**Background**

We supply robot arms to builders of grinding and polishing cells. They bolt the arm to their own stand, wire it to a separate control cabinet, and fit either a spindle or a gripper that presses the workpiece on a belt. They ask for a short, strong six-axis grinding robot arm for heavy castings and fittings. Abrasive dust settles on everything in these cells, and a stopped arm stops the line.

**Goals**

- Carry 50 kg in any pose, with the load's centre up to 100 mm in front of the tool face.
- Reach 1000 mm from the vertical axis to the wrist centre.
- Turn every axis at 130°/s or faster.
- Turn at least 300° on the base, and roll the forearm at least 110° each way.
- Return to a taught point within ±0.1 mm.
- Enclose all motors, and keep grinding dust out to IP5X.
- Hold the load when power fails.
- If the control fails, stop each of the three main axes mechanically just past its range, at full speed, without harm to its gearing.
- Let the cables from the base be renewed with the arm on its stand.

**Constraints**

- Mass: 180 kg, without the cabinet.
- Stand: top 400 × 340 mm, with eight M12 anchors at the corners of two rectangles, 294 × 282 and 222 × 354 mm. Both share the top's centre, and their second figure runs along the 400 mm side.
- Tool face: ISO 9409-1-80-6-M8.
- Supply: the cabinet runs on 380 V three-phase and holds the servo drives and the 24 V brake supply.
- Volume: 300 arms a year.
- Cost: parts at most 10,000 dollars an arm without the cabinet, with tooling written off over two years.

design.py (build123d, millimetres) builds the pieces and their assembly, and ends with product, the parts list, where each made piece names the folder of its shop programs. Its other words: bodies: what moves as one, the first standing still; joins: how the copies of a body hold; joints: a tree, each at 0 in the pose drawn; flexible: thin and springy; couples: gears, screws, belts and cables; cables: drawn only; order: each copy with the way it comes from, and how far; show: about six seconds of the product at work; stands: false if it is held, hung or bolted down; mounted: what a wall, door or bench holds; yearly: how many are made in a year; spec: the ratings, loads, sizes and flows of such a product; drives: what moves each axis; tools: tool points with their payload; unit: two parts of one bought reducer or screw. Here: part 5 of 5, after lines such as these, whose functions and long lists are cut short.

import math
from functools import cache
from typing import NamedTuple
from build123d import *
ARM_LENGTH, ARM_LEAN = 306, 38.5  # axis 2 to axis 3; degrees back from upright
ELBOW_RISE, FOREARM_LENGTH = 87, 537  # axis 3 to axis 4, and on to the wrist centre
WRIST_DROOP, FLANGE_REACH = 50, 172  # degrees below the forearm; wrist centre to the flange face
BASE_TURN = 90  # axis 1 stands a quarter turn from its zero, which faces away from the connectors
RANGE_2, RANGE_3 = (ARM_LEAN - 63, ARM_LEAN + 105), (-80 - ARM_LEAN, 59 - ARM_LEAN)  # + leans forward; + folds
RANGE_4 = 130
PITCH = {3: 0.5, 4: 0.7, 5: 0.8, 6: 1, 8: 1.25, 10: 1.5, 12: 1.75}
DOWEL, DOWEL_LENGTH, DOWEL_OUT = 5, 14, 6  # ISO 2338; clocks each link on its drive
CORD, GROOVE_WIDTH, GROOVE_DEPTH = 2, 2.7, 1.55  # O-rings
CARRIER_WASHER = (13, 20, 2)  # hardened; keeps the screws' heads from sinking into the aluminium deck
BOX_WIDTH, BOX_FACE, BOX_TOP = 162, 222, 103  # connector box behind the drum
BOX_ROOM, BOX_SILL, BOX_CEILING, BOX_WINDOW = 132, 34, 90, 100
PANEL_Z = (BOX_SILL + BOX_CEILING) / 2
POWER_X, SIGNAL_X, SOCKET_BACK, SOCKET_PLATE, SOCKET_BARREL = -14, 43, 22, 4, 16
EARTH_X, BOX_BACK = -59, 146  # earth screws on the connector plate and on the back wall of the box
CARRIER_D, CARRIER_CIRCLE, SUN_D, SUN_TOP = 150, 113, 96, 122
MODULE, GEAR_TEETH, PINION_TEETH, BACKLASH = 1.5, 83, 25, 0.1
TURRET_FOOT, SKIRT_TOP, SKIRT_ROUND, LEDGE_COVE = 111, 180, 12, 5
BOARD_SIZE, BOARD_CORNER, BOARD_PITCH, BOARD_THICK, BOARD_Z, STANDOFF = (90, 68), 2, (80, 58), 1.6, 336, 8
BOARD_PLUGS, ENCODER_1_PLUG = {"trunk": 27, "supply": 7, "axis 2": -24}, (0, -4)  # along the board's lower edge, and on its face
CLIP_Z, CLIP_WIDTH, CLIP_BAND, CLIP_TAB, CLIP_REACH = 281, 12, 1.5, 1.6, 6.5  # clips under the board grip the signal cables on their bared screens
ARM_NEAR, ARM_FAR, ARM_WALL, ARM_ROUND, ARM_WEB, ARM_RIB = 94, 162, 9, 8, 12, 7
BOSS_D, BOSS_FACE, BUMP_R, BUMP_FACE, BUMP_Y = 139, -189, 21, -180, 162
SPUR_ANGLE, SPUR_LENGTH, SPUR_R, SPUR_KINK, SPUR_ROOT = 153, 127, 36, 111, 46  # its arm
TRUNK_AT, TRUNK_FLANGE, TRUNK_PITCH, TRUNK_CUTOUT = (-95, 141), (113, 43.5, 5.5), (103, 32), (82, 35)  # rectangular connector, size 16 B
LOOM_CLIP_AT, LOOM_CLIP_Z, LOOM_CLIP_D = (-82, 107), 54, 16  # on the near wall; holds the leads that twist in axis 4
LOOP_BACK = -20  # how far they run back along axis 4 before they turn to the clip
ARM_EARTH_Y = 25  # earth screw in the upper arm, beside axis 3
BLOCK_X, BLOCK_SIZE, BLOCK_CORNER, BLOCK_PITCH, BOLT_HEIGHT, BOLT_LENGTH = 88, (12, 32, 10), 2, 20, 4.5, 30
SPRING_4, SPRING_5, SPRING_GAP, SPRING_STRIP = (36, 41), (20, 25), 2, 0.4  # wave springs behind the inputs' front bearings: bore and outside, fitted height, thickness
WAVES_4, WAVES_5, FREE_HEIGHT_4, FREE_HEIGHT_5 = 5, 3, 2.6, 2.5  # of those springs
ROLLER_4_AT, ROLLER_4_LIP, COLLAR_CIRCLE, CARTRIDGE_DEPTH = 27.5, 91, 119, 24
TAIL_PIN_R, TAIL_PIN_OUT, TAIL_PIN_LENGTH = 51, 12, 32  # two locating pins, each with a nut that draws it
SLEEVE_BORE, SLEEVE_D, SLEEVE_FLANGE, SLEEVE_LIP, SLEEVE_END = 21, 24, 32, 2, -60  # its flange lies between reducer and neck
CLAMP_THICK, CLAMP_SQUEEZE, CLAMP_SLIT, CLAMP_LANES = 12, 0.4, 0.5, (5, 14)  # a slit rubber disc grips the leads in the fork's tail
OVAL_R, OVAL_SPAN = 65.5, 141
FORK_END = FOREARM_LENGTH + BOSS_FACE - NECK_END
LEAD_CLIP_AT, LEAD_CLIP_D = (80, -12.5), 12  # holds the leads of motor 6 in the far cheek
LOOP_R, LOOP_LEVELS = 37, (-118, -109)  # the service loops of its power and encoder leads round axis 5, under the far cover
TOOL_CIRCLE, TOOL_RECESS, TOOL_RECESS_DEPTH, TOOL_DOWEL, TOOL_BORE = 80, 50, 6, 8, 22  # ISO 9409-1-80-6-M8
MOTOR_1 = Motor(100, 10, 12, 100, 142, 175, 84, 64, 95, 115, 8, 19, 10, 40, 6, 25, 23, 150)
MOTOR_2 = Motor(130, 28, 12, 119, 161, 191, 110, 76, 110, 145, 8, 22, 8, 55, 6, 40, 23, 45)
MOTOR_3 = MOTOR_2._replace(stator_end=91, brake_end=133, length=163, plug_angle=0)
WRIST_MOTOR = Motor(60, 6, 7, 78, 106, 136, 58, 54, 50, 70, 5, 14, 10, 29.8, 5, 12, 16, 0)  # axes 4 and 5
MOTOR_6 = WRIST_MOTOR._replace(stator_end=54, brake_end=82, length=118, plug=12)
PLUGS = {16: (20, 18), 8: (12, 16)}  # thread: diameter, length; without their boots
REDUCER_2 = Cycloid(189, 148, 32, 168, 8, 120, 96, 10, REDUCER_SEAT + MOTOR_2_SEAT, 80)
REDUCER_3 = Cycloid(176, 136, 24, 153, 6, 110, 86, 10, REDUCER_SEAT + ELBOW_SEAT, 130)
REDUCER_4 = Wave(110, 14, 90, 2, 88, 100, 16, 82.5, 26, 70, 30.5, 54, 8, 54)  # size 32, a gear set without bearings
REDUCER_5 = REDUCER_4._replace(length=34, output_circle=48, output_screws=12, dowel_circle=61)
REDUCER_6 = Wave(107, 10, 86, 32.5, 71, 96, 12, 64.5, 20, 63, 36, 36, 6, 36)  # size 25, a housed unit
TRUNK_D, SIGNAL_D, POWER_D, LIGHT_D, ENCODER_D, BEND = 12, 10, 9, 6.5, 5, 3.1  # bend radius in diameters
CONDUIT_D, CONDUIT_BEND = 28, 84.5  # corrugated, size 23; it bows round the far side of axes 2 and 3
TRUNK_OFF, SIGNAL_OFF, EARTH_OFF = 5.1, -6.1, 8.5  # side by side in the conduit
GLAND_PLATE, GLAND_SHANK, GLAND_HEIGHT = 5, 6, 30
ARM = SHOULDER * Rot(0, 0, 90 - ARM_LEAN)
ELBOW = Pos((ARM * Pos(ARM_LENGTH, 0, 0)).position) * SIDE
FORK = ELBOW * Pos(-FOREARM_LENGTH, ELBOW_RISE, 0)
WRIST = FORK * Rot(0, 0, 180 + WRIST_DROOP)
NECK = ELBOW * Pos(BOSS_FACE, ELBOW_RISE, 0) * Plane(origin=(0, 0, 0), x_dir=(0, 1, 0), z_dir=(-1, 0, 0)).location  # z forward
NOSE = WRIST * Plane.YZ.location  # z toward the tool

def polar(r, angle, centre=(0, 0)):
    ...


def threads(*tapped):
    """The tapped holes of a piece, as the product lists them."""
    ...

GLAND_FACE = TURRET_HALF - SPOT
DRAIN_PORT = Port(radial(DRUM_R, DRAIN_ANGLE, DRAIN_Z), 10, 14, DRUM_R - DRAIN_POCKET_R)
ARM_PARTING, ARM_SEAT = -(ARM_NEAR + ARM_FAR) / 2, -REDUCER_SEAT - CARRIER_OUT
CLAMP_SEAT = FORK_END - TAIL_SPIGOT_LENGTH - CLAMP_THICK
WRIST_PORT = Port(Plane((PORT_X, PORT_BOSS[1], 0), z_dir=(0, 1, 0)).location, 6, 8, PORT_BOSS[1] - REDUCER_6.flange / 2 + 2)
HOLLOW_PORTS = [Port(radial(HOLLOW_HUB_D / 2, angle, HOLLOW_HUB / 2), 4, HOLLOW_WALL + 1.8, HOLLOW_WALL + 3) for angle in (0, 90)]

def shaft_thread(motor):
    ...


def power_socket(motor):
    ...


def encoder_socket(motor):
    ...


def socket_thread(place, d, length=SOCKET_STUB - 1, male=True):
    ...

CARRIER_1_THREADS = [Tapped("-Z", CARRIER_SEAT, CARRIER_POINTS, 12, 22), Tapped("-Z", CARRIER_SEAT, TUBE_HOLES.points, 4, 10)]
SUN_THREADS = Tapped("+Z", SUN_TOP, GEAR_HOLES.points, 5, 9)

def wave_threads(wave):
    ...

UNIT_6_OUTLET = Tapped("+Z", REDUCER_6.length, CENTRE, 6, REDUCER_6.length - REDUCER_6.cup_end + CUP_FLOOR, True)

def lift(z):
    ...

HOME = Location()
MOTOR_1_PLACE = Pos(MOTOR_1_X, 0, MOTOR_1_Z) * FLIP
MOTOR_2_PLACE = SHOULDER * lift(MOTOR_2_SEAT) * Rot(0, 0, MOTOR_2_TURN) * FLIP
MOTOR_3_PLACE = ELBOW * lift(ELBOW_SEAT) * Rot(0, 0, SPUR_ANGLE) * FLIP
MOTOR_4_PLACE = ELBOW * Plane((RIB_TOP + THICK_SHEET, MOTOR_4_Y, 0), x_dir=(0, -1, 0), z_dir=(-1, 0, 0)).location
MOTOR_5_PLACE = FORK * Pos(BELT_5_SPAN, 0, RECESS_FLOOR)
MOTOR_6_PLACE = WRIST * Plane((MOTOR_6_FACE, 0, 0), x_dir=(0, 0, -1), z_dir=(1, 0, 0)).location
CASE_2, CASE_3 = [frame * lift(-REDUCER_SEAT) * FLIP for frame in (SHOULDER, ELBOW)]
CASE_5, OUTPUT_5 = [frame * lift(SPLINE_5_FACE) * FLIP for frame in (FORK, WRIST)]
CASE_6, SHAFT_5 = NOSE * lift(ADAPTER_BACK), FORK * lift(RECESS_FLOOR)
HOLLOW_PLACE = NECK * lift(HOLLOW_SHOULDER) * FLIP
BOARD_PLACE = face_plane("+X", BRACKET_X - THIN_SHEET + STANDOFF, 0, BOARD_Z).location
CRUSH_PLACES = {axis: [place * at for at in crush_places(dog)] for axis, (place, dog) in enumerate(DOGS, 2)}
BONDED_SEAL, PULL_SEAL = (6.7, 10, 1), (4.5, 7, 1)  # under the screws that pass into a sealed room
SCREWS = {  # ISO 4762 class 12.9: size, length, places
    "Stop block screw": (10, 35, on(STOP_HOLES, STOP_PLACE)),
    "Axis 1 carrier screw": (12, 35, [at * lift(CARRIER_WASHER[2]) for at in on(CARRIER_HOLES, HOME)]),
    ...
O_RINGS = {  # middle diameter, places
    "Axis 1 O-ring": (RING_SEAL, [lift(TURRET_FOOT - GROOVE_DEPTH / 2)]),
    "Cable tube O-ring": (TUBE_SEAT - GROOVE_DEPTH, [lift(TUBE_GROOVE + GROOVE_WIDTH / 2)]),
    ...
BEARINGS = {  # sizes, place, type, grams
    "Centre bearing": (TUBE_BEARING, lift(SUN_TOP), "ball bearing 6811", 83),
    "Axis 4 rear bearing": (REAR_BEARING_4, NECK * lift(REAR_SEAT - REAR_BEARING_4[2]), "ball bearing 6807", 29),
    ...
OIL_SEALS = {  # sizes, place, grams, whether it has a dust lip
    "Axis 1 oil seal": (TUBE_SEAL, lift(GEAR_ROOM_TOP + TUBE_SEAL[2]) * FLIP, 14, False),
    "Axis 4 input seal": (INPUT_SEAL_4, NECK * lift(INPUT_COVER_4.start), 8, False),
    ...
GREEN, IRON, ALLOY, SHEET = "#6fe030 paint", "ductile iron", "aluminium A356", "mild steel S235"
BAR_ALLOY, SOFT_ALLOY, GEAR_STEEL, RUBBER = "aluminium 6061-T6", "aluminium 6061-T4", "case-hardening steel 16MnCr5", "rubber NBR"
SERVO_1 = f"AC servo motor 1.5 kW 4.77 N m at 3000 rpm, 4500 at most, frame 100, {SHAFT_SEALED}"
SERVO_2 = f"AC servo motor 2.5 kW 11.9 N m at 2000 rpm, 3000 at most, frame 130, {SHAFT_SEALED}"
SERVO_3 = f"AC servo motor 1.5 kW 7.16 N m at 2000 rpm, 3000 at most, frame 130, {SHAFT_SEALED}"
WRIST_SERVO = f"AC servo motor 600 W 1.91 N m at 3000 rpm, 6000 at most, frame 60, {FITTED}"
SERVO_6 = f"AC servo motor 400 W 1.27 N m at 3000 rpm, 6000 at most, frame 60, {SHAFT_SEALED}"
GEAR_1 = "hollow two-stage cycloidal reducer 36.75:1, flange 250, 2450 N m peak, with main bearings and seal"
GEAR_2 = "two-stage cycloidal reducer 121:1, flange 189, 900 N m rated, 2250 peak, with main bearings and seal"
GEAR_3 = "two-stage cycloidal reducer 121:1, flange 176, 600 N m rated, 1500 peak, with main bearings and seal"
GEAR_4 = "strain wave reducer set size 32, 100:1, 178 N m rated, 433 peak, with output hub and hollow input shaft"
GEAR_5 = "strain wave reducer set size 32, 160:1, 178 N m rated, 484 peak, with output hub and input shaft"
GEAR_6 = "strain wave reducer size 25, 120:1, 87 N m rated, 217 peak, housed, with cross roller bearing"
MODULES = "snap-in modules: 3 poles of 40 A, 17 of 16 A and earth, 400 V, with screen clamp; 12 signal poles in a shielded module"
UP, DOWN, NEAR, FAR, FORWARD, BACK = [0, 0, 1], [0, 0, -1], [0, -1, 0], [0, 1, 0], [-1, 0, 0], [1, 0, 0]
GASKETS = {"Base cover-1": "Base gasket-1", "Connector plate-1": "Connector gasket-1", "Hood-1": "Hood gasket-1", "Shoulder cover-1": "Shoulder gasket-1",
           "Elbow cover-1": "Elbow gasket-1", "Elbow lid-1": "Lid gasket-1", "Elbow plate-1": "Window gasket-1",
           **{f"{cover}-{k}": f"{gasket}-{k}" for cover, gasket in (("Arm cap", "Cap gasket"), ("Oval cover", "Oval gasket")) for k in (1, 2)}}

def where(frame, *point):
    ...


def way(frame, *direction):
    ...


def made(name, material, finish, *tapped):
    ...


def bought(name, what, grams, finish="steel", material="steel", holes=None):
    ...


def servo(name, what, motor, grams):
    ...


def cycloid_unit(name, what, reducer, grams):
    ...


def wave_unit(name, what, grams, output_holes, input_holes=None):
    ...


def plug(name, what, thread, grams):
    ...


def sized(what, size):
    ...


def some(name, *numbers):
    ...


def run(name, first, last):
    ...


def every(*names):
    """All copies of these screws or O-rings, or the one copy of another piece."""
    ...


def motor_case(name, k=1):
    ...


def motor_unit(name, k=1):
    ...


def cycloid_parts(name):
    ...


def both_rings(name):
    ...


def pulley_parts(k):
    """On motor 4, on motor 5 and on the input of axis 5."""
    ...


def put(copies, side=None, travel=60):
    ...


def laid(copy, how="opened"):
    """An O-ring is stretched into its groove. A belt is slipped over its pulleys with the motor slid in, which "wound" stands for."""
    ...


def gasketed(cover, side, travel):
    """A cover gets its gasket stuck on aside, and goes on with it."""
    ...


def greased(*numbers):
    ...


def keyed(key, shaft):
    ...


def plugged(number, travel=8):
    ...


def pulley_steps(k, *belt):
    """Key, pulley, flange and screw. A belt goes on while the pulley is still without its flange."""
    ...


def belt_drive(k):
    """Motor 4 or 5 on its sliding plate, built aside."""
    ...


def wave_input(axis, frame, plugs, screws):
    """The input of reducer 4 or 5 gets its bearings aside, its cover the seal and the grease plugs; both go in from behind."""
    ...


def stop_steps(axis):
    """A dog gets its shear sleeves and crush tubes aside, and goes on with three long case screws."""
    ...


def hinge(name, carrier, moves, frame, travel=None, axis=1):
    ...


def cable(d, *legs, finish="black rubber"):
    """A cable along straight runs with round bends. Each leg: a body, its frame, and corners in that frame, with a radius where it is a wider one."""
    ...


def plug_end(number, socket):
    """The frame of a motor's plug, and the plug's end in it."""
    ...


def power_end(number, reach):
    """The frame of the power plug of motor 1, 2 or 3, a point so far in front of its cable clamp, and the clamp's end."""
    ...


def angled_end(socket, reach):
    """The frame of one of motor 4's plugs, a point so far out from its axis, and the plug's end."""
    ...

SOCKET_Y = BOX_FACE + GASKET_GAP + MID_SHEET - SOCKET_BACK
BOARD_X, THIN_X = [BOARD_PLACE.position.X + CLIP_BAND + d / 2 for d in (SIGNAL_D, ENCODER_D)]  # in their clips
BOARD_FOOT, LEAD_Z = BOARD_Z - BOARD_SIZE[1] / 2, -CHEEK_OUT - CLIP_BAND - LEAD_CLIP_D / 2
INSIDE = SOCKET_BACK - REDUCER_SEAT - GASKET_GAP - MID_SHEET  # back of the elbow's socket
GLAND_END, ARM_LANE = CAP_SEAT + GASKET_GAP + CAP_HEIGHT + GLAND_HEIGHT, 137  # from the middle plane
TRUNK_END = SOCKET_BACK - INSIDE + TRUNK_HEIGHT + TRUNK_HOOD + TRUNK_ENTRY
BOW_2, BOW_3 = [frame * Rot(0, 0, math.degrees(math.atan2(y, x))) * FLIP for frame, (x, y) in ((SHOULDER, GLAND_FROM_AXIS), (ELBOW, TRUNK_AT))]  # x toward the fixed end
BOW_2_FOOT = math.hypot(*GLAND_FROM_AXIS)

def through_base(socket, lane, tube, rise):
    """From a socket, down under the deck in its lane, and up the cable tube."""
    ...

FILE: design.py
def bow(wide, off):
    """The two corners of the conduit's half turn, the first over its fixed end; off lies outside its middle."""
    return [(x, 0, GLAND_END + CONDUIT_BEND + 1 + off, CONDUIT_BEND + off) for x in (wide + off, -off)]


def round_axis_2(off):
    """From the turret's gland to the arm's."""
    wide, foot = 2 * CONDUIT_BEND + 1, GLAND_FACE + GLAND_HEIGHT
    return (("turret", BOW_2, (BOW_2_FOOT + off, 0, foot - 15), (BOW_2_FOOT + off, 0, foot + 15, CONDUIT_BEND), (wide + off, 0, GLAND_END - 15, CONDUIT_BEND), *bow(wide, off)),
            ("upper arm", BOW_2, (-off, 0, GLAND_END - 15)))


def round_axis_3(off, side=0):
    """From the arm's gland to the elbow's plug."""
    wide, frame = math.hypot(*TRUNK_AT), BOW_3 * Pos(0, side, 0)
    return ("upper arm", frame, (-off, 0, GLAND_END - 15)), ("elbow", frame, *bow(wide, off)[::-1], (wide + off, 0, TRUNK_END))


def through_arm(off):
    """A trunk from inside the turret, round axis 2, along the upper arm and round axis 3."""
    return (("turret", BOW_2, (BOW_2_FOOT + off, 0, 46)), *round_axis_2(off),
            ("upper arm", BOW_2, (-off, 0, ARM_LANE + off / 3)), ("upper arm", BOW_3, (off, 0, ARM_LANE + off / 3)), *round_axis_3(-off))


def through_neck(y, z, lane):
    """A wrist lead, so far off its bundle's middle: from the socket to the clip, in a half turn into the sleeve, and to its lane in the clamp."""
    (clip_x, clip_y), level = LOOM_CLIP_AT, LOOM_CLIP_Z - CLIP_BAND - LOOM_CLIP_D / 2 - z
    held, mouth, front = clip_y - CLIP_REACH - LOOM_CLIP_D / 2 + y, BOSS_FACE - SLEEVE_END, clip_x - 29 + z
    return (("elbow", ELBOW, (front, 130.5 + y, INSIDE), (front, held, level), (LOOP_BACK - z, held, level), (LOOP_BACK - z, ELBOW_RISE + y, z - 4), (mouth + 12, ELBOW_RISE + y, z)),
            ("forearm", FORK, (FORK_END + 36, y, z), (FORK_END + 8, 0, lane), (CLAMP_SEAT, 0, lane)))


def round_axis_5(d, y, side, socket, level):
    """A lead of motor 6: through the clip, in a loop about axis 5 that winds and unwinds with the wrist, and into its plug."""
    frame, end = plug_end(6, socket)
    at, r = where(FORK.inverse() * frame, *end), LOOP_R
    back = at[0] + 2 * BEND * d + 1
    loop = [(r - 14, side * r, level), (-r, side * r, level, r - 5), (-r, -side * r, level, r - 2), (back, -side * r, level), (back, at[1], level), (*at[:2], level)]
    return ("forearm", FORK, (OVAL_SPAN + 6, y, LEAD_Z), (LEAD_CLIP_AT[0] - 18, y, LEAD_Z), *loop[:2]), ("wrist", FORK, *loop[2:], at)


TOOL, INWARD = way(NOSE), way(NOSE, 0, 0, -1)
product = {
    "name": "Six-axis grinding robot, 50 kg, 1000 mm",
    "yearly": 300,

    "pieces": (
        made("Base", ALLOY, GREEN) | made("Turret", IRON, GREEN) | made("Upper arm", IRON, GREEN)
        | made("Hood", ALLOY, GREEN) | made("Shoulder cover", ALLOY, GREEN) | made("Arm cap", ALLOY, GREEN)
        | made("Elbow housing", ALLOY, GREEN) | made("Elbow cover", ALLOY, GREEN) | made("Elbow lid", ALLOY, GREEN)
        | made("Fork", ALLOY, GREEN) | made("Oval cover", ALLOY, GREEN) | made("Wrist body", ALLOY, GREEN)
        | made("Collar", BAR_ALLOY, GREEN) | made("Adapter", BAR_ALLOY, GREEN) | made("Neck", "steel C45", GREEN) | made("Bearing retainer", "steel C45", GREEN)
        | made("Axis 4 input cover", BAR_ALLOY, "aluminium") | made("Axis 5 input cover", BAR_ALLOY, "aluminium") | made("Motor flange", BAR_ALLOY, "aluminium")
        | made("Tool flange", "steel C45", "#26262a paint") | made("Hollow ring", "steel C45", "blackened steel") | made("Cable tube", "steel C45", "blackened steel")
        | made("Bearing bush", "steel C45", "blackened steel")
        | made("Centre gear", "alloy steel 42CrMo4", "steel") | made("Pinion", GEAR_STEEL, "steel")
        | made("Pulley", BAR_ALLOY, "aluminium") | made("Input pulley", BAR_ALLOY, "aluminium") | made("Hollow pulley", BAR_ALLOY, "aluminium")
        | made("Cable sleeve", "acetal (POM)", "white plastic") | made("Lead clamp", RUBBER, "black rubber")
        | made("Elbow plate", SHEET, "zinc steel") | made("Clamp ring", SHEET, "zinc steel") | made("Keeper ring", SHEET, "zinc steel")
        | {key: value for name in ("Axis 4", "Axis 5", "Support", "Axis 6") for key, value in made(f"{name} felt", "felt", "dark grey felt").items()}
        | made("Axis 2 stop", "structural steel S355", "zinc steel") | made("Axis 3 stop", "structural steel S355", "zinc steel")
        | made("Axis 2 crush tube", SOFT_ALLOY, "aluminium") | made("Axis 3 crush tube", SOFT_ALLOY, "aluminium")
        | made("Base cover", SHEET, "zinc steel") | made("Connector plate", SHEET, "zinc steel") | made("Motor plate", SHEET, "zinc steel")
        | made("Pulley flange", SHEET, "zinc steel") | made("Board bracket", SHEET, "zinc steel") | made("Tension block", SHEET, "zinc steel")
        | made("Stop block", "structural steel S355", "zinc steel")
        | made("Encoder board", "FR4", "green plastic") | made("Dust ring", "felt", "dark grey felt")
        | {key: value for name in ("Base", "Connector", "Hood", "Shoulder", "Elbow", "Lid", "Oval", "Cap", "Window")
           for key, value in made(f"{name} gasket", RUBBER, "black rubber").items()}
        | servo("Motor 1", SERVO_1, MOTOR_1, 5600) | servo("Motor 2", SERVO_2, MOTOR_2, 9700) | servo("Motor 3", SERVO_3, MOTOR_3, 7100)
        | servo("Wrist motor", WRIST_SERVO, WRIST_MOTOR, 2000) | servo("Motor 6", SERVO_6, MOTOR_6, 1600)
        | bought("Axis 1 reducer case", GEAR_1, 8200, "blackened steel") | bought("Axis 1 reducer carrier", GEAR_1, 7200, holes=threads(*CARRIER_1_THREADS))
        | bought("Axis 1 sun gear", GEAR_1, 700, holes=threads(SUN_THREADS)) | bought("Axis 1 main bearing", GEAR_1, 1200)
        | cycloid_unit("Axis 2", GEAR_2, REDUCER_2, 10800) | cycloid_unit("Axis 3", GEAR_3, REDUCER_3, 8400)
        | wave_unit("Axis 4", GEAR_4, (420, 480, 560), [wave_threads(REDUCER_4)])
        | wave_unit("Axis 5", GEAR_5, (420, 540, 480), [wave_threads(REDUCER_5)], threads(shaft_thread(WRIST_MOTOR)))
        | wave_unit("Axis 6", GEAR_6, (900, 320, 260), [wave_threads(REDUCER_6), UNIT_6_OUTLET]) | bought("Axis 6 cross roller bearing", GEAR_6, 160)
        | {key: value for name, (size, _, what, grams) in BEARINGS.items() for part, share in (("inner", 0.45), ("outer", 0.55))
           for key, value in bought(f"{name} {part} ring", sized(what, size), round(share * grams)).items()}
        | {key: value for name, (size, _, grams, dust_lip) in OIL_SEALS.items()
           for key, value in bought(name, sized("oil seal FKM" + " type TC with dust lip" * dust_lip, size), grams, "brown rubber", "rubber FKM").items()}
        | {f"Axis {k} wave spring": {"bought": sized(f"bearing preload wave spring, {waves} waves, free height {free}, {newtons} N at {SPRING_GAP}", (*size, SPRING_STRIP)),
                                     "grams": grams, "finish": "blackened steel", "material": "spring steel", "flexible": True}
           for k, size, waves, free, newtons, grams in ((4, SPRING_4, WAVES_4, FREE_HEIGHT_4, 100, 0.9), (5, SPRING_5, WAVES_5, FREE_HEIGHT_5, 60, 0.5))}
        | bought("Axis 4 belt", "toothed belt HTD 320-5M-9", 13, "black rubber", "rubber") | bought("Axis 5 belt", "toothed belt HTD 440-5M-9", 17, "black rubber", "rubber")
        | bought("Pinion key", "parallel key DIN 6885 A 6 x 6 x 25", 6) | bought("Input gear key", "parallel key DIN 6885 A 6 x 6 x 40", 11)
        | bought("Wrist key", "parallel key DIN 6885 A 5 x 5 x 12", 2) | bought("Input key", "parallel key DIN 6885 A 5 x 5 x 10", 2)
        | bought("Power socket", "keyed bayonet flange socket 50 mm with gasket and cable clamp, snap-in crimp poles: 9 of 35 A, 21 of 16 A and earth, 500 V, shielded", 210, "dark grey paint", "aluminium")
        | bought("Signal socket", "keyed bayonet flange socket 32 mm with gasket and cable clamp, 16 snap-in crimp poles of 5 A, shielded", 100, "dark grey paint", "aluminium")
        | bought("Trunk socket", f"keyed rectangular flange socket size 16 B with gasket and locking lever, {MODULES}", 290, "dark grey paint", "aluminium")
        | bought("Trunk plug", f"keyed rectangular plug size 16 B with two-part hood, conduit entry and cable clamp, {MODULES}", 380, "dark grey paint", "aluminium")
        | plug("Power plug", "keyed angled motor plug M23 with cable clamp and screen contact, 5 poles and earth, 630 V 30 A", 23, 130)
        | plug("Wrist power plug", "keyed motor plug M16 with cable clamp, 5 poles and earth, 630 V 16 A", 16, 15)
        | plug("Angled power plug", "keyed angled motor plug M16 with cable clamp, 5 poles and earth, 630 V 16 A", 16, 15)
        | plug("Long power plug", "keyed half-turn motor plug M12 with long grip and cable clamp, 5 poles and earth, 630 V 12 A", 12, 20)
        | plug("Encoder plug", "keyed encoder plug M8 with cable clamp, 6 poles, shielded", 8, 8)
        | plug("Angled encoder plug", "keyed angled encoder plug M8 with cable clamp, 6 poles, shielded", 8, 8)
        | plug("Long encoder plug", "keyed half-turn encoder plug M8 with long grip and cable clamp, 6 poles, shielded", 8, 12)
        | bought("Cable gland", "split flange gland with gasket for corrugated conduit size 23, swivelling", 35, "black plastic", "PA6")
        | bought("Grease nipple", "flush grease nipple DIN 3405 M6", 3, "brass", "brass", socket_thread(lift(-6), 6, 6))
        | bought("Axis 2 shear sleeve", "spring pin ISO 8752 14 x 16", 12) | bought("Axis 3 shear sleeve", "spring pin DIN 7346 11 x 14", 3)  # without their slits
        | bought("Carrier washer", sized("hardened steel washer M12", CARRIER_WASHER), 2.8)
        | bought("Bonded seal", sized("bonded seal M6", BONDED_SEAL), 0.3) | bought("Pull screw seal", sized("bonded seal M4", PULL_SEAL), 0.2)
        | bought("Locating pin", sized("dowel pin with M5 threaded end", (DOWEL, TAIL_PIN_LENGTH)), 5, "blackened steel", holes=[
            {"male": True, "d": 5, "pitch": PITCH[5], "from": [0, 0, TAIL_PIN_LENGTH - TAIL_PIN_OUT - 2], "to": [0, 0, TAIL_PIN_LENGTH]}])
        | bought("Earth lug", "toothed ring terminal M5, 6 mm2", 0.6, "copper", "copper")  # without its barrel
        | bought("Signal clip", "bare metal screen clip 10", 4, "zinc steel") | bought("Encoder clip", "bare metal screen clip 5", 3, "zinc steel")
        | bought("Lead clip", "rubber-lined P-clip 12", 5, "zinc steel") | bought("Loom clip", "rubber-lined P-clip 16", 6, "zinc steel")
        | {name: {"bought": f"ISO4762 M{size}x{length}", "finish": "blackened steel"} for name, (size, length, _) in SCREWS.items()}
        | {name: {"bought": f"ORING {middle - CORD:g}x{CORD}"} for name, (middle, _) in O_RINGS.items()}
        | {name: {"bought": size} for name, size in {
            "Base cover screw": "ISO7380 M4x8", "Shaft screw": "ISO7380 M5x12", "Pinion set screw": "ISO4026 M5x6", "Pulley set screw": "ISO4026 M4x6",
            "Drain plug": "ISO4026 M10x10", "Grease plug": "ISO4026 M8x8", "Wrist grease plug": "ISO4026 M6x6", "Tension bolt": f"ISO4017 M4x{BOLT_LENGTH}", "Lock nut": "ISO4035 M4", "Earth nut": "ISO4032 M5",
            "Motor plate washer": "ISO7089 M5", "Standoff": f"STANDOFF M3x{STANDOFF}", "Dowel": f"ISO2338 {DOWEL}x{DOWEL_LENGTH}",
            "Pin nut": "ISO4032 M5"}.items()}),
    "bodies": {
        "base": ["Base-1"],
        "turret": every("Turret", "Axis 1 reducer case", "Axis 1 case screw", "Axis 1 O-ring", "Axis 1 oil seal", "Grease nipple", "Drain plug", "Cable gland",
                        "Motor 1 O-ring", "Encoder clip", "Clip screw", "Axis 2 stop", "Axis 2 stop screw",
                        "Board bracket", "Bracket screw", "Encoder board", "Board screw", "Hood gasket", "Hood", "Hood screw", "Shoulder gasket",
                        "Axis 2 reducer case", "Axis 2 case screw", "Axis 2 case O-ring", "Shoulder cover", "Shoulder cover screw")
        + motor_case("Motor 1") + motor_case("Motor 2") + some("Axis 1 main bearing", 1, 2) + some("Axis 2 main bearing", 1, 2) + run("Standoff", 1, 7)
        + run("Axis 2 shear sleeve", 1, 3) + some("Axis 2 crush tube", 1, 2) + run("Gland screw", 1, 4)
        + some("Grease plug", 1, 2) + some("Signal clip", 1, 2) + run("Bonded seal", 1, 4) + run("Big motor screw", 1, 8) + some("Power plug", 1, 2) + some("Encoder plug", 1, 2) + ["Motor O-ring-1"],
        "upper arm": every("Upper arm", "Axis 2 reducer carrier", "Axis 3 reducer carrier", "Axis 2 arm screw", "Axis 3 arm screw", "Carrier O-ring", "Arm cap screw")
        + some("Arm cap", 1, 2) + some("Cap gasket", 1, 2) + some("Cable gland", 2, 3) + run("Gland screw", 5, 12) + some("Dowel", 2, 3) + ["Earth lug-3", "Bonding screw-2"],
        "elbow": every("Elbow housing", "Axis 3 reducer case", "Axis 3 case screw", "Axis 3 case O-ring", "Elbow gasket", "Elbow cover", "Elbow cover screw", "Lid gasket", "Elbow lid",
                       "Lid screw", "Window gasket", "Elbow plate", "Elbow plate screw", "Trunk socket", "Elbow socket screw", "Trunk plug", "Loom clip",
                       "Axis 3 stop", "Axis 3 stop screw",
                       "Motor plate", "Pull screw", "Pull screw seal", "Angled power plug", "Angled encoder plug", "Axis 4 belt", "Axis 4 circular spline",
                       "Axis 4 input cover", "Axis 4 input seal", "Axis 4 rear bearing outer ring", "Axis 4 cross roller outer ring", "Collar", "Bearing retainer", "Collar screw", "Axis 4 oil seal", "Axis 4 felt")
        + motor_case("Motor 3") + motor_case("Wrist motor") + some("Axis 3 main bearing", 1, 2) + run("Big motor screw", 9, 12) + run("Axis 3 shear sleeve", 1, 3)
        + run("Belt motor screw", 1, 4) + run("Motor plate washer", 1, 4) + run("Motor plate screw", 1, 4) + run("Wrist reducer screw", 1, 16) + some("Wrist grease plug", 3, 4)
        + ["Power plug-3", "Encoder plug-3", "Motor O-ring-2", "Lead clip screw-2"] + some("Axis 3 crush tube", 1, 2) + some("Grease plug", 3, 4) + run("Bonded seal", 5, 7),
        "forearm": every("Neck", "Cable sleeve", "Axis 4 output screw", "Neck screw", "Fork", "Axis 4 flexspline", "Axis 4 front bearing outer ring", "Axis 4 cross roller inner ring",
                         "Bearing bush", "Axis 5 circular spline", "Axis 5 input cover", "Axis 5 input seal", "Axis 5 rear bearing outer ring", "Axis 5 cross roller inner ring",
                         "Axis 5 belt", "Tension block", "Tension block screw", "Tension bolt", "Lock nut", "Support bearing outer ring", "Lead clamp", "Lead clip", "Oval cover screw", "Wrist power plug")
        + motor_case("Wrist motor", 2) + run("Wrist reducer screw", 17, 32) + run("Belt motor screw", 5, 8) + run("Motor plate washer", 5, 8) + run("Motor plate screw", 5, 8)
        + [copy for name in ("Oval cover", "Oval gasket", "Locating pin", "Pin nut") for copy in some(name, 1, 2)]
        + every("Keeper ring", "Keeper screw", "Support oil seal", "Support felt", "Axis 4 wave spring")
        + some("Wrist grease plug", 5, 6) + ["Dowel-4", "Motor plate-2", "Encoder plug-4", "Lead clip screw-1"],
        "wrist": every("Wrist body", "Axis 5 flexspline", "Output screw", "Axis 5 front bearing outer ring", "Axis 5 cross roller outer ring", "Axis 5 oil seal", "Axis 5 felt", "Axis 5 wave spring",
                       "Hollow ring", "Hollow ring screw", "Support bearing inner ring", "Clamp ring", "Adapter", "Adapter O-ring", "Adapter screw",
                       "Motor flange", "Motor 6 O-ring", "Motor 6 screw", "Long power plug", "Long encoder plug", "Wrist grease plug",
                       "Axis 6 circular spline", "Axis 6 O-ring", "Axis 6 reducer screw", "Axis 6 cross roller bearing", "Axis 6 oil seal", "Axis 6 felt")
        + motor_case("Motor 6") + ["Dowel-5"],
        "flange": every("Tool flange", "Axis 6 flexspline", "Flange screw") + ["Dowel-6", "Wrist grease plug-2"],
        "centre gear": every("Centre gear", "Axis 1 sun gear", "Centre gear screw", "Centre bearing outer ring"),
        "rotor 1": every("Motor 1 rotor", "Pinion", "Pinion key", "Pinion set screw"),
        "rotor 2": every("Motor 2 rotor", "Axis 2 input gear", "Axis 2 gear screw", "Input gear key"),
        "rotor 3": every("Motor 3 rotor", "Axis 3 input gear", "Axis 3 gear screw") + ["Input gear key-2"],
        "rotor 4": ["Wrist motor rotor-1", *pulley_parts(1)],
        "input 4": every("Axis 4 wave generator", "Axis 4 rear bearing inner ring", "Axis 4 front bearing inner ring", "Hollow pulley") + some("Pulley set screw", 1, 2),
        "rotor 5": ["Wrist motor rotor-2", *pulley_parts(2)],
        "input 5": every("Axis 5 wave generator", "Axis 5 rear bearing inner ring", "Axis 5 front bearing inner ring") + pulley_parts(3),
        "rotor 6": ["Motor 6 rotor-1", "Axis 6 wave generator-1", "Wrist key-3", "Shaft screw-4"],
    },
    "joins": [[first, second, "press"] for first, second in (
        ("Centre bearing outer ring-1", "Centre gear-1"),
        *[(f"Axis {k} {end} bearing inner ring-1", f"Axis {k} wave generator-1") for k in (4, 5) for end in ("rear", "front")],
        *zip(every(*OIL_SEALS), every("Turret", "Axis 4 input cover", "Bearing retainer", "Axis 5 input cover", "Wrist body", "Fork", "Adapter")),
        *[(copy, "Board bracket-1") for copy in run("Standoff", 1, 7)],  # self-clinching
        *[(copy, f"Axis {k} stop-1") for k in (2, 3) for copy in run(f"Axis {k} shear sleeve", 1, 3) + run(f"Axis {k} crush tube", 1, len(CRUSH_PLACES[k]))],
        *[(copy, "Fork-1") for copy in some("Locating pin", 1, 2) + ["Lead clamp-1"]],
        *zip(run("Dowel", 1, 6), every("Axis 1 reducer carrier", "Axis 2 reducer carrier", "Axis 3 reducer carrier", "Axis 4 flexspline", "Axis 5 flexspline", "Axis 6 flexspline")))]
    + [[gasket, cover, "glue"] for cover, gasket in GASKETS.items()]
    + [[f"Axis {k} rear bearing outer ring-1", f"Axis {k} input cover-1", "glue"] for k in (4, 5)]
    + [["Axis 5 felt-1", "Axis 5 oil seal-1", "glue"], ["Axis 5 cross roller outer ring-1", "Wrist body-1", "glue"], ["Trunk plug-1", "Trunk socket-1", "clamp"]],
    # The ranges are the controller's. A fixed stop lies just behind each end of axes 1, 2 and 3.
    "joints": [
        hinge("axis 1", "base", "turret", lift(TURRET_FOOT), [BASE_TURN - 175, BASE_TURN + 175]),
        hinge("axis 2", "turret", "upper arm", CASE_2, list(RANGE_2), -1),
        hinge("axis 3", "upper arm", "elbow", CASE_3, list(RANGE_3), -1),
        hinge("axis 4", "elbow", "forearm", NECK * lift(ROLLER_4_AT), [-RANGE_4, RANGE_4]),
        hinge("axis 5", "forearm", "wrist", CASE_5, [-115 - WRIST_DROOP, 115 - WRIST_DROOP], -1),  # + points down
        hinge("axis 6", "wrist", "flange", CASE_6, [-360, 360]),
        hinge("centre gear", "turret", "centre gear", lift(SUN_TOP)), hinge("rotor 1", "turret", "rotor 1", MOTOR_1_PLACE, axis=-1),
        hinge("rotor 2", "turret", "rotor 2", MOTOR_2_PLACE, axis=-1), hinge("rotor 3", "elbow", "rotor 3", MOTOR_3_PLACE, axis=-1),
        hinge("input 4", "elbow", "input 4", NECK), hinge("rotor 4", "elbow", "rotor 4", MOTOR_4_PLACE),
        hinge("input 5", "forearm", "input 5", SHAFT_5), hinge("rotor 5", "forearm", "rotor 5", MOTOR_5_PLACE),
        hinge("rotor 6", "wrist", "rotor 6", MOTOR_6_PLACE),
    ],
    "couples": [
        {"follows": "centre gear", "drive": "axis 1", "ratio": 36.75, "between": ["Axis 1 sun gear-1", "Axis 1 reducer carrier-1"], "unit": True},
        {"follows": "rotor 1", "drive": "centre gear", "ratio": -GEAR_TEETH / PINION_TEETH, "between": ["Pinion-1", "Centre gear-1"]},
        {"follows": "rotor 2", "drive": "axis 2", "ratio": 121, "between": ["Axis 2 input gear-1", "Axis 2 reducer carrier-1"], "unit": True},
        {"follows": "rotor 3", "drive": "axis 3", "ratio": -121, "between": ["Axis 3 input gear-1", "Axis 3 reducer carrier-1"], "unit": True},
        {"follows": "input 4", "drive": "axis 4", "ratio": -100, "between": ["Axis 4 wave generator-1", "Axis 4 flexspline-1"], "unit": True},
        {"follows": "rotor 4", "drive": "input 4", "between": ["Pulley-1", "Hollow pulley-1"], "belt": "Axis 4 belt-1"},
        {"follows": "input 5", "drive": "axis 5", "ratio": -160, "between": ["Axis 5 wave generator-1", "Axis 5 flexspline-1"], "unit": True},
        {"follows": "rotor 5", "drive": "input 5", "between": ["Pulley-2", "Input pulley-1"], "belt": "Axis 5 belt-1"},
        {"follows": "rotor 6", "drive": "axis 6", "ratio": -120, "between": ["Axis 6 wave generator-1", "Axis 6 flexspline-1"], "unit": True},
    ],
    # rated: the motor's torque x ratio x 0.8 (cycloidal) or 0.75 (strain wave), or the reducer's rating where that is less;
    # peak: three times the motor's share, or less where the drive's current limit guards the reducer.
    # At these speeds the motors run at 3000 rpm, that of axis 4 at 4600 and that of axis 5 at 3950.
    "drives": [{"joint": f"axis {k}", "by": [f"{name} stator-{copy}", f"{name} rotor-{copy}"], "rated": rated, "peak": peak, "speed": speed, "brake": True}
               for k, (name, copy, rated, peak, speed) in enumerate((
                   ("Motor 1", 1, 460, 1380, 148), ("Motor 2", 1, 900, 2250, 148), ("Motor 3", 1, 600, 1500, 148),
                   ("Wrist motor", 1, 178, 400, 222), ("Wrist motor", 2, 178, 400, 148), ("Motor 6", 1, 87, 200, 148)), 1)],
    "tools": [{"on": "Tool flange-1", "at": where(NOSE, 0, 0, FLANGE_REACH), "payload_kg": 50}],
    # The cabinet (380 V three-phase, 4.5 kW) holds the six drives and the two-channel stop circuit, which cuts their torque and the brakes' 24 V.
    # Rails, all from the cabinet through the base's sockets:
    #   motor phases, 220 V from drives 1 to 6: motors 1 and 3 9 A (27 peak), motor 2 12.5 A (limited to 25), motors 4 and 5 4.2 A (12.6 peak), motor 6 2.8 A (8.4 peak)
    #   brakes, 24 V from each drive's brake output: 0.9 A each on axes 1 to 3, 0.3 A on axes 4 to 6
    #   encoders, 5 V 0.9 A in all, one RS-485 pair for each drive, which also brings it the motor's temperature, on which it trips;
    #   3.6 V 0.3 mA from the board's lithium cell keeps the turn counts
    # Motors 1 and 2 have their own power cables (4 x 2.5 + 2 x 0.5 mm2, with earth and brake). The power trunk feeds the elbow's socket,
    # and from there motor 3 (2.5 mm2) and motors 4 to 6 (1 mm2). The signal cable ends on the encoder board, which feeds encoders 1 and 2 and, by the signal trunk, 3 to 6.
    # The cabinet's breakers and the drives' current limits guard the phases. The phases of motors 1 to 3 have poles of 30 to 40 A, the others of 12 to 16 A.
    # Earth: connector plate, base and upper arm have a screw each; turret, elbow, fork and wrist are earthed through their motors' frames.
    # The upper arm's wire runs beside the trunks to the earth pole of the elbow's plug.
    # Every cable that passes a joint is a bundle of fine-stranded cores in a copper braid and a sheath, drawn as one round cable
    # Screens: the power cables' and the power trunk's are clamped all round in the base's socket, the elbow's plug and socket and the motors' plugs, and so earthed at both ends.
    # The signal cables' screens run unbroken from the base's socket to the encoders' plugs: at the board each has a pin of its own on one screen net,
    # which four plated holes earth to the bracket, and the three that come from below lie bared in metal clips as well.
    # The four cables that rise through axis 1 are torsion cable for 360 degrees a metre, laid untwisted at its zero; each lies free over 0.5 m or more.
    # The trunks lie free in their conduits and in the upper arm, over 1.1 m, and are laid untwisted at the middle of the ranges of axes 2 and 3.
    # The wrist's leads are torsion cable for 360 degrees a metre; they lie free over 0.37 m between the elbow's clip and the fork's clamp.
    # Those of motor 6 have a loop of 0.3 m between the fork's clip and their plugs, where 0.11 m would just reach.
    "cables": [
        cable(4, ("base", HOME, (POWER_X - 20, SOCKET_Y, PANEL_Z), (POWER_X - 20, SOCKET_Y - 15, PANEL_Z), (EARTH_X - 2, SOCKET_Y - 15, PANEL_Z + 17),
                  (EARTH_X - 2, BOX_FACE, PANEL_Z + 6)), finish="yellow rubber"),
        cable(4, ("base", HOME, (EARTH_X, BOX_FACE, PANEL_Z - 6), (EARTH_X, 208, PANEL_Z - 8), (EARTH_X, 185, BOX_SILL + 6), (EARTH_X, 160, PANEL_Z - 8),
                  (EARTH_X, BOX_BACK + 1, PANEL_Z - 6)), finish="yellow rubber"),
        cable(4, ("upper arm", ARM, (ARM_LENGTH, ARM_EARTH_Y - 6, ARM_SEAT - ARM_WEB - 2)), ("upper arm", BOW_3, (0, EARTH_OFF, ARM_LANE + 5)), *round_axis_3(0, EARTH_OFF), finish="yellow rubber"),
        cable(POWER_D, *through_base((POWER_X + 12, PANEL_Z + 7), 10, (3, -15), 160), ("turret", HOME, (3, -15, 214), (-57, -25, 235), (-70, -83, 158)),
              ("turret", *power_end(1, 38)), finish="orange rubber"),
        cable(POWER_D, *through_base((POWER_X - 10, PANEL_Z + 7), -18, (-12, -8), 156), ("turret", HOME, (-12, -8, 209), (-102, -20, 246.5), (-102, -67, 246.5)),
              ("turret", *power_end(2, 17)), finish="orange rubber"),
        cable(CONDUIT_D, *round_axis_2(0)), cable(CONDUIT_D, *round_axis_3(0)),
        cable(TRUNK_D, *through_base((POWER_X + 2, PANEL_Z - 7), -4, (-4, 9), 165), ("turret", HOME, (-4, 9, 213)), *through_arm(TRUNK_OFF)),
        cable(SIGNAL_D, *through_base((SIGNAL_X, PANEL_Z), 21, (14, -3), 170),
              ("turret", HOME, (14, -3, 184), (25, 88, 215), (BOARD_X, BOARD_PLUGS["supply"], 252), (BOARD_X, BOARD_PLUGS["supply"], BOARD_FOOT)), finish="green rubber"),
        cable(SIGNAL_D, ("turret", HOME, (BOARD_X, BOARD_PLUGS["trunk"], BOARD_FOOT), (BOARD_X, BOARD_PLUGS["trunk"], 245)), *through_arm(SIGNAL_OFF)),
        cable(ENCODER_D, ("turret", BOARD_PLACE, (*ENCODER_1_PLUG, BOARD_THICK + 8), (*ENCODER_1_PLUG, 24)), ("turret", plug_end(1, encoder_socket)[0], (0, 0, 34), (0, 0, PLUGS[8][1])), finish="green rubber"),
        cable(ENCODER_D, ("turret", HOME, (THIN_X, BOARD_PLUGS["axis 2"], BOARD_FOOT), (THIN_X, BOARD_PLUGS["axis 2"], 240), (-91, -36, 245), (-91, -135, 245)),
              ("turret", plug_end(2, encoder_socket)[0], (0, 0, 81), (0, 0, PLUGS[8][1])), finish="green rubber"),
        cable(POWER_D, ("elbow", ELBOW, (-74, 129, INSIDE), (-108, 64, -25), (-108, 64, 90)), ("elbow", *power_end(3, 17)), finish="orange rubber"),
        cable(ENCODER_D, ("elbow", ELBOW, (-90, 128, INSIDE), (-123, 64, -28), (-123, 64, 150), (*polar(122, SPUR_ANGLE), 219)), ("elbow", *plug_end(3, encoder_socket)), finish="green rubber"),
        cable(LIGHT_D, ("elbow", ELBOW, (-58, 146, INSIDE)), ("elbow", *angled_end(power_socket, 31)), finish="orange rubber"),
        cable(ENCODER_D, ("elbow", ELBOW, (-58, 155, INSIDE), (-24, 146, -43)), ("elbow", *angled_end(encoder_socket, 31)), finish="green rubber"),
        cable(LIGHT_D, *through_neck(-3, -3.4, -CLAMP_LANES[0]), ("forearm", *plug_end(5, power_socket)), finish="orange rubber"),
        cable(ENCODER_D, *through_neck(4.2, -2.8, -CLAMP_LANES[1]), ("forearm", FORK, (215, 0, -CLAMP_LANES[1]), (196, 0, -27)), ("forearm", *plug_end(5, encoder_socket)), finish="green rubber"),
        cable(LIGHT_D, *through_neck(-3, 3.4, CLAMP_LANES[0]),
              ("forearm", FORK, (216, 0, CLAMP_LANES[0]), (178, 20, 0), (178, 16, -72)),
              *round_axis_5(LIGHT_D, -2.6, -1, power_socket, LOOP_LEVELS[0]), finish="orange rubber"),
        cable(ENCODER_D, *through_neck(4.2, 2.8, CLAMP_LANES[1]),
              ("forearm", FORK, (216, 0, CLAMP_LANES[1]), (176, 28, 10), (176, 25, -74)),
              *round_axis_5(ENCODER_D, 3.3, 1, encoder_socket, LOOP_LEVELS[1]), finish="green rubber"),
    ],
    # The loom is made and tested on the bench, with bare crimp contacts at the ends that are threaded; no motor plug passes a bore.
    # Before the caps and covers go on, a cord draws each cable from the turret down the cable tube, through the base's channel and out of the connector box,
    # where its contacts snap into the sockets. The base's cover stays on, and a cable is renewed the same way.
    # The trunks' contacts pass the glands' holes; the glands and the trunk plug's hood close round them. The wrist's leads go from the fork back through the sleeve.
    # The elbow's leads are snapped into their socket while the elbow plate hangs in front of its window.
    # The robot is lifted with its upper arm upright and its forearm level, by three eyes: two in the turret's posts and one in the elbow's front bar.
    "order": [
        {"group": "cable tube", "steps": [put("Cable tube-1"), laid("Cable tube O-ring-1")]},
        {"group": "reducer 1", "steps": [
            put(cycloid_parts("Axis 1") + ["Axis 1 sun gear-1"]), put("@cable tube", DOWN, 130), put(every("Cable tube screw"), DOWN, 30),
            put(both_rings("Centre bearing"), UP), put("Centre gear-1", UP), put(every("Centre gear screw"), UP),
            put("Dowel-1", DOWN, 20), put("Axis 1 O-ring-1", UP)]},
        {"group": "turret", "steps": [
            put("Turret-1"), put("Axis 1 oil seal-1", DOWN), put("@reducer 1", DOWN, 70), put(every("Axis 1 case screw"), DOWN, 80),
            put("Grease nipple-1", FORWARD, 15), put("Drain plug-1", way(DRAIN_PORT.place), 20), *greased(1, 2)]},
        put("Base-1"), put("Stop block-1", UP, 30), put(every("Stop block screw"), UP, 50), put("Earth lug-2", FAR, 90), put("Bonding screw-1", FAR, 100),
        put("Dust ring-1", UP, 30), put("@turret", UP, 100), put(run("Carrier washer", 1, 9), DOWN, 40), put(every("Axis 1 carrier screw"), DOWN, 70),
        {"group": "drive 1", "steps": [put(motor_unit("Motor 1")), keyed("Pinion key-1", MOTOR_1_PLACE), put("Pinion-1", DOWN, 40), put("Pinion set screw-1", FAR, 20)]},
        put("Motor 1 O-ring-1", UP, 130), put("@drive 1", UP, 170), put(run("Big motor screw", 1, 4), UP, 200), *plugged(1),
        {"group": "board", "steps": [put("Board bracket-1"), put(run("Standoff", 1, 7), FORWARD, 20), put("Encoder board-1", BACK, 20), put(every("Board screw"), BACK, 20),
                                     put(some("Signal clip", 1, 2) + ["Encoder clip-1"], BACK, 20), put(every("Clip screw"), BACK, 20)]},
        put("@board", UP, 120), put(every("Bracket screw"), UP, 190),
        put("Axis 2 case O-ring-1", FAR, 30), put(cycloid_parts("Axis 2"), FAR, 70), put(every("Axis 2 case screw"), FAR), *stop_steps(2),
        {"group": "drive 2", "steps": [put(motor_unit("Motor 2")), keyed("Input gear key-1", MOTOR_2_PLACE), put("Motor O-ring-1", FAR, 70),
                                       put("Axis 2 input gear-1", FAR, 70), put(every("Axis 2 gear screw"), FAR, 110)]},
        put("@drive 2", NEAR, 210), put(run("Big motor screw", 5, 8), NEAR, 200), *plugged(2),
        put(["Dowel-2", "Carrier O-ring-1"], FAR, 30), put("Upper arm-1", FAR), put(every("Axis 2 arm screw"), FAR, 90), put("Earth lug-3", FAR), put("Bonding screw-2", FAR, 70),
        belt_drive(1),
        {"group": "drive 3", "steps": [put(motor_unit("Motor 3")), keyed("Input gear key-2", MOTOR_3_PLACE), put("Motor O-ring-2", FAR, 70),
                                       put("Axis 3 input gear-1", FAR, 70), put(every("Axis 3 gear screw"), FAR, 150)]},
        {"group": "gear 4", "steps": [put(every("Axis 4 circular spline", "Axis 4 flexspline")), put("Dowel-4", FORWARD, 20)]},

        {"group": "reducer 4", "steps": [
            put("Collar-1"), put("@gear 4", BACK), *wave_input(4, NECK, (3, 4), (1, 16)), put("Hollow pulley-1", BACK, 40),
            *[put(f"Pulley set screw-{k}", way(HOLLOW_PLACE * port.place), 20) for k, port in enumerate(HOLLOW_PORTS, 1)],
            put(both_rings("Axis 4 cross roller"), FORWARD, 30)]},
        {"group": "retainer", "steps": [put("Bearing retainer-1"), put("Axis 4 oil seal-1", FORWARD, 30)]},
        {"group": "elbow", "steps": [
            put("Elbow housing-1"), *greased(3, 4),
            put("Axis 3 case O-ring-1", FAR, 30), put(cycloid_parts("Axis 3"), FAR, 70), put(every("Axis 3 case screw"), FAR), *stop_steps(3),
            put("@drive 3", NEAR, 200), put(run("Big motor screw", 9, 12), NEAR, 190), *plugged(3), put(["Dowel-3", "Carrier O-ring-2"], FAR, 30),
            {"put": ["Loom clip-1"], "path": [[0, 30, 0], [0, 0, 25], [0, 70, 0]]}, put("Lead clip screw-2", FAR, 100),
            put("@belt drive 4", BACK, 180), put(run("Motor plate washer", 1, 4), BACK, 140), put(run("Motor plate screw", 1, 4), BACK, 160),
            laid("Axis 4 belt-1", "wound"),  # hung on the motor's pulley through the empty boss; the hollow pulley then slides into it
            put("@reducer 4", FORWARD, 80), put("@retainer", FORWARD, 30), put(every("Collar screw"), FORWARD, 70),
            put("Pull screw seal-1", UP, 20), put(every("Pull screw"), UP, 40)]},
        put("@elbow", NEAR), put(every("Axis 3 arm screw"), FAR, 90),
        put("Cable sleeve-1", FORWARD, 130), put("Axis 4 felt-1", FORWARD, 20), put("Neck-1", FORWARD), put(every("Axis 4 output screw"), FORWARD, 100),
        belt_drive(2),
        {"group": "gear 5", "steps": [put(every("Axis 5 circular spline", "Axis 5 flexspline")), put("Dowel-5", FAR, 20)]},
        {"group": "tensioner", "steps": [put("Tension block-1"), put("Lock nut-1", FORWARD, 10), put("Tension bolt-1", FORWARD, 40)]},
        {"group": "motor 6", "steps": [put(motor_unit("Motor 6")), keyed("Wrist key-3", MOTOR_6_PLACE)]},
        {"group": "motor flange", "steps": [
            put("Motor flange-1"), laid("Adapter O-ring-2"), laid("Adapter O-ring-3"), put("Motor 6 O-ring-1", INWARD, 20), put("@motor 6", INWARD), put(every("Motor 6 screw"), INWARD, 140),
            put("Axis 6 wave generator-1", TOOL, 40), put("Shaft screw-4", TOOL, 30)]},
        {"group": "gear 6", "steps": [put(every("Axis 6 circular spline", "Axis 6 flexspline", "Axis 6 cross roller bearing")), put("Dowel-6", TOOL, 20)]},
        {"group": "drive 6", "steps": [
            put("Adapter-1"), laid("Adapter O-ring-1"), put("@gear 6", INWARD),
            put("Axis 6 O-ring-1", INWARD, 20), put("@motor flange", INWARD, 40), put(every("Axis 6 reducer screw"), INWARD, 170),
            put("Axis 6 oil seal-1", TOOL, 30), put("Wrist grease plug-2", TOOL, 20)]},
        {"group": "wrist body", "steps": [put("Wrist body-1"), put(both_rings("Axis 5 cross roller"), NEAR, 30), put("Axis 5 oil seal-1", NEAR, 30), put("Axis 5 felt-1", NEAR, 20)]},
        {"group": "far bearing", "steps": [put("Hollow ring-1"), put(both_rings("Support bearing"), FAR, 30)]},
        {"group": "wrist", "steps": [
            put("Fork-1"), put(some("Locating pin", 1, 2), BACK, 20), put("@wrist body", TOOL, 150), put("Bearing bush-1", NEAR), put("@gear 5", NEAR, 70),
            put(every("Output screw"), FAR, 180), *wave_input(5, CASE_5, (5, 6), (17, 32)),
            put("Support felt-1", FAR), put("Support oil seal-1", FAR), put("@far bearing", FAR),
            put("Clamp ring-1", FAR, 20), put(every("Hollow ring screw"), FAR), put("Keeper ring-1", FAR, 20), put(every("Keeper screw"), FAR, 30),
            put("Lead clip-1", FAR, 20), put("Lead clip screw-1", FAR, 30),
            put("@drive 6", TOOL, 190), put(every("Adapter screw"), TOOL, 50), *plugged(6, 90), put("Wrist grease plug-1", way(WRIST * WRIST_PORT.place), 15),
            put("Axis 6 felt-1", TOOL, 20), put("Tool flange-1", TOOL, 30), put(every("Flange screw"), TOOL, 50),
            put("@belt drive 5", NEAR, 180), put(run("Motor plate washer", 5, 8), NEAR, 40), put(run("Motor plate screw", 5, 8), NEAR, 50),
            put("@tensioner", NEAR, 40), put(every("Tension block screw"), NEAR, 40), *pulley_steps(3, laid("Axis 5 belt-1", "wound")),
            put("Lead clamp-1", BACK, 30)]},
        put("@wrist", FORWARD, 30),
        *[{"put": some("Neck screw", *pair), "path": [[30, 0, 0], [40 * v for v in side]]} for pair, side in (((1, 2), FAR), ((3, 4), NEAR), ((5, 8), UP), ((6, 7), DOWN))],
        *[{"put": [f"Pin nut-{k}"], "path": [[20, 0, 0], [40 * v for v in side]]} for k, side in ((1, UP), (2, DOWN))],
        *gasketed("Base cover-1", DOWN, 20), put(run("Base cover screw", 1, 6), DOWN, 20),
        {"group": "connector plate", "steps": [
            put("Connector plate-1"), put("Connector gasket-1", NEAR, 20), put(["Power socket-1", "Signal socket-1"], FAR, 40), put(every("Base socket screw"), FAR, 30),
            put("Earth lug-1", NEAR, 30), put(every("Earth screw"), NEAR, 40), put("Earth nut-1", FAR, 30)]},
        put("@connector plate", FAR, 40), put(every("Connector plate screw"), FAR, 30),
        {"group": "elbow plate", "steps": [put("Elbow plate-1"), put("Window gasket-1", NEAR, 20), put("Trunk socket-1", FAR, 40), put(every("Elbow socket screw"), FAR, 40)]},
        put("@elbow plate", FAR, 40), put(every("Elbow plate screw"), FAR, 50),
        *gasketed("Arm cap-1", FAR, 30), *gasketed("Arm cap-2", FAR, 30), put(every("Arm cap screw"), FAR, 40),
        put(run("Cable gland", 1, 3), FAR, 20), put(every("Gland screw"), FAR, 40), put("Trunk plug-1", FAR, 30),
        *gasketed("Hood-1", UP, 110), put(every("Hood screw"), UP, 150),
        *gasketed("Shoulder cover-1", NEAR, 130), put(run("Bonded seal", 1, 4), NEAR), put(every("Shoulder cover screw"), NEAR, 160),
        *gasketed("Elbow cover-1", NEAR, 180), put(run("Bonded seal", 5, 7), NEAR), put(every("Elbow cover screw"), NEAR, 200),
        *gasketed("Elbow lid-1", BACK, 100), put(every("Lid screw"), BACK, 40),
        *gasketed("Oval cover-1", NEAR, 30), put(run("Oval cover screw", 1, 6), NEAR, 30), *gasketed("Oval cover-2", FAR, 30), put(run("Oval cover screw", 7, 12), FAR, 30),
    ],
    "show": [
        {"move": {"axis 1": 50, "axis 2": 45, "axis 3": -45, "axis 5": 30}, "seconds": 1.4},
        {"move": {"axis 1": 60, "axis 2": 75, "axis 3": -60, "axis 4": 35, "axis 5": 20, "axis 6": 120}, "seconds": 1.1},
        {"move": {"axis 1": 100, "axis 2": 75, "axis 3": -60, "axis 4": -35, "axis 5": 20, "axis 6": -240}, "seconds": 1.5},
        {"move": {"axis 1": 70, "axis 2": 40, "axis 3": -75, "axis 4": 90, "axis 5": -70, "axis 6": -60}, "seconds": 1.3},
        {"move": {f"axis {k}": 0 for k in range(1, 7)}, "seconds": 1.2},
    ],
    "stands": False,
    "mounted": ["Base-1"],
    "spec": {"grams": 180000, "mates": [["Tool flange-1", f"PCD {TOOL_CIRCLE}"]], "loads": [{"on": "Tool flange-1", "newtons": 490, "way": DOWN}]},
}
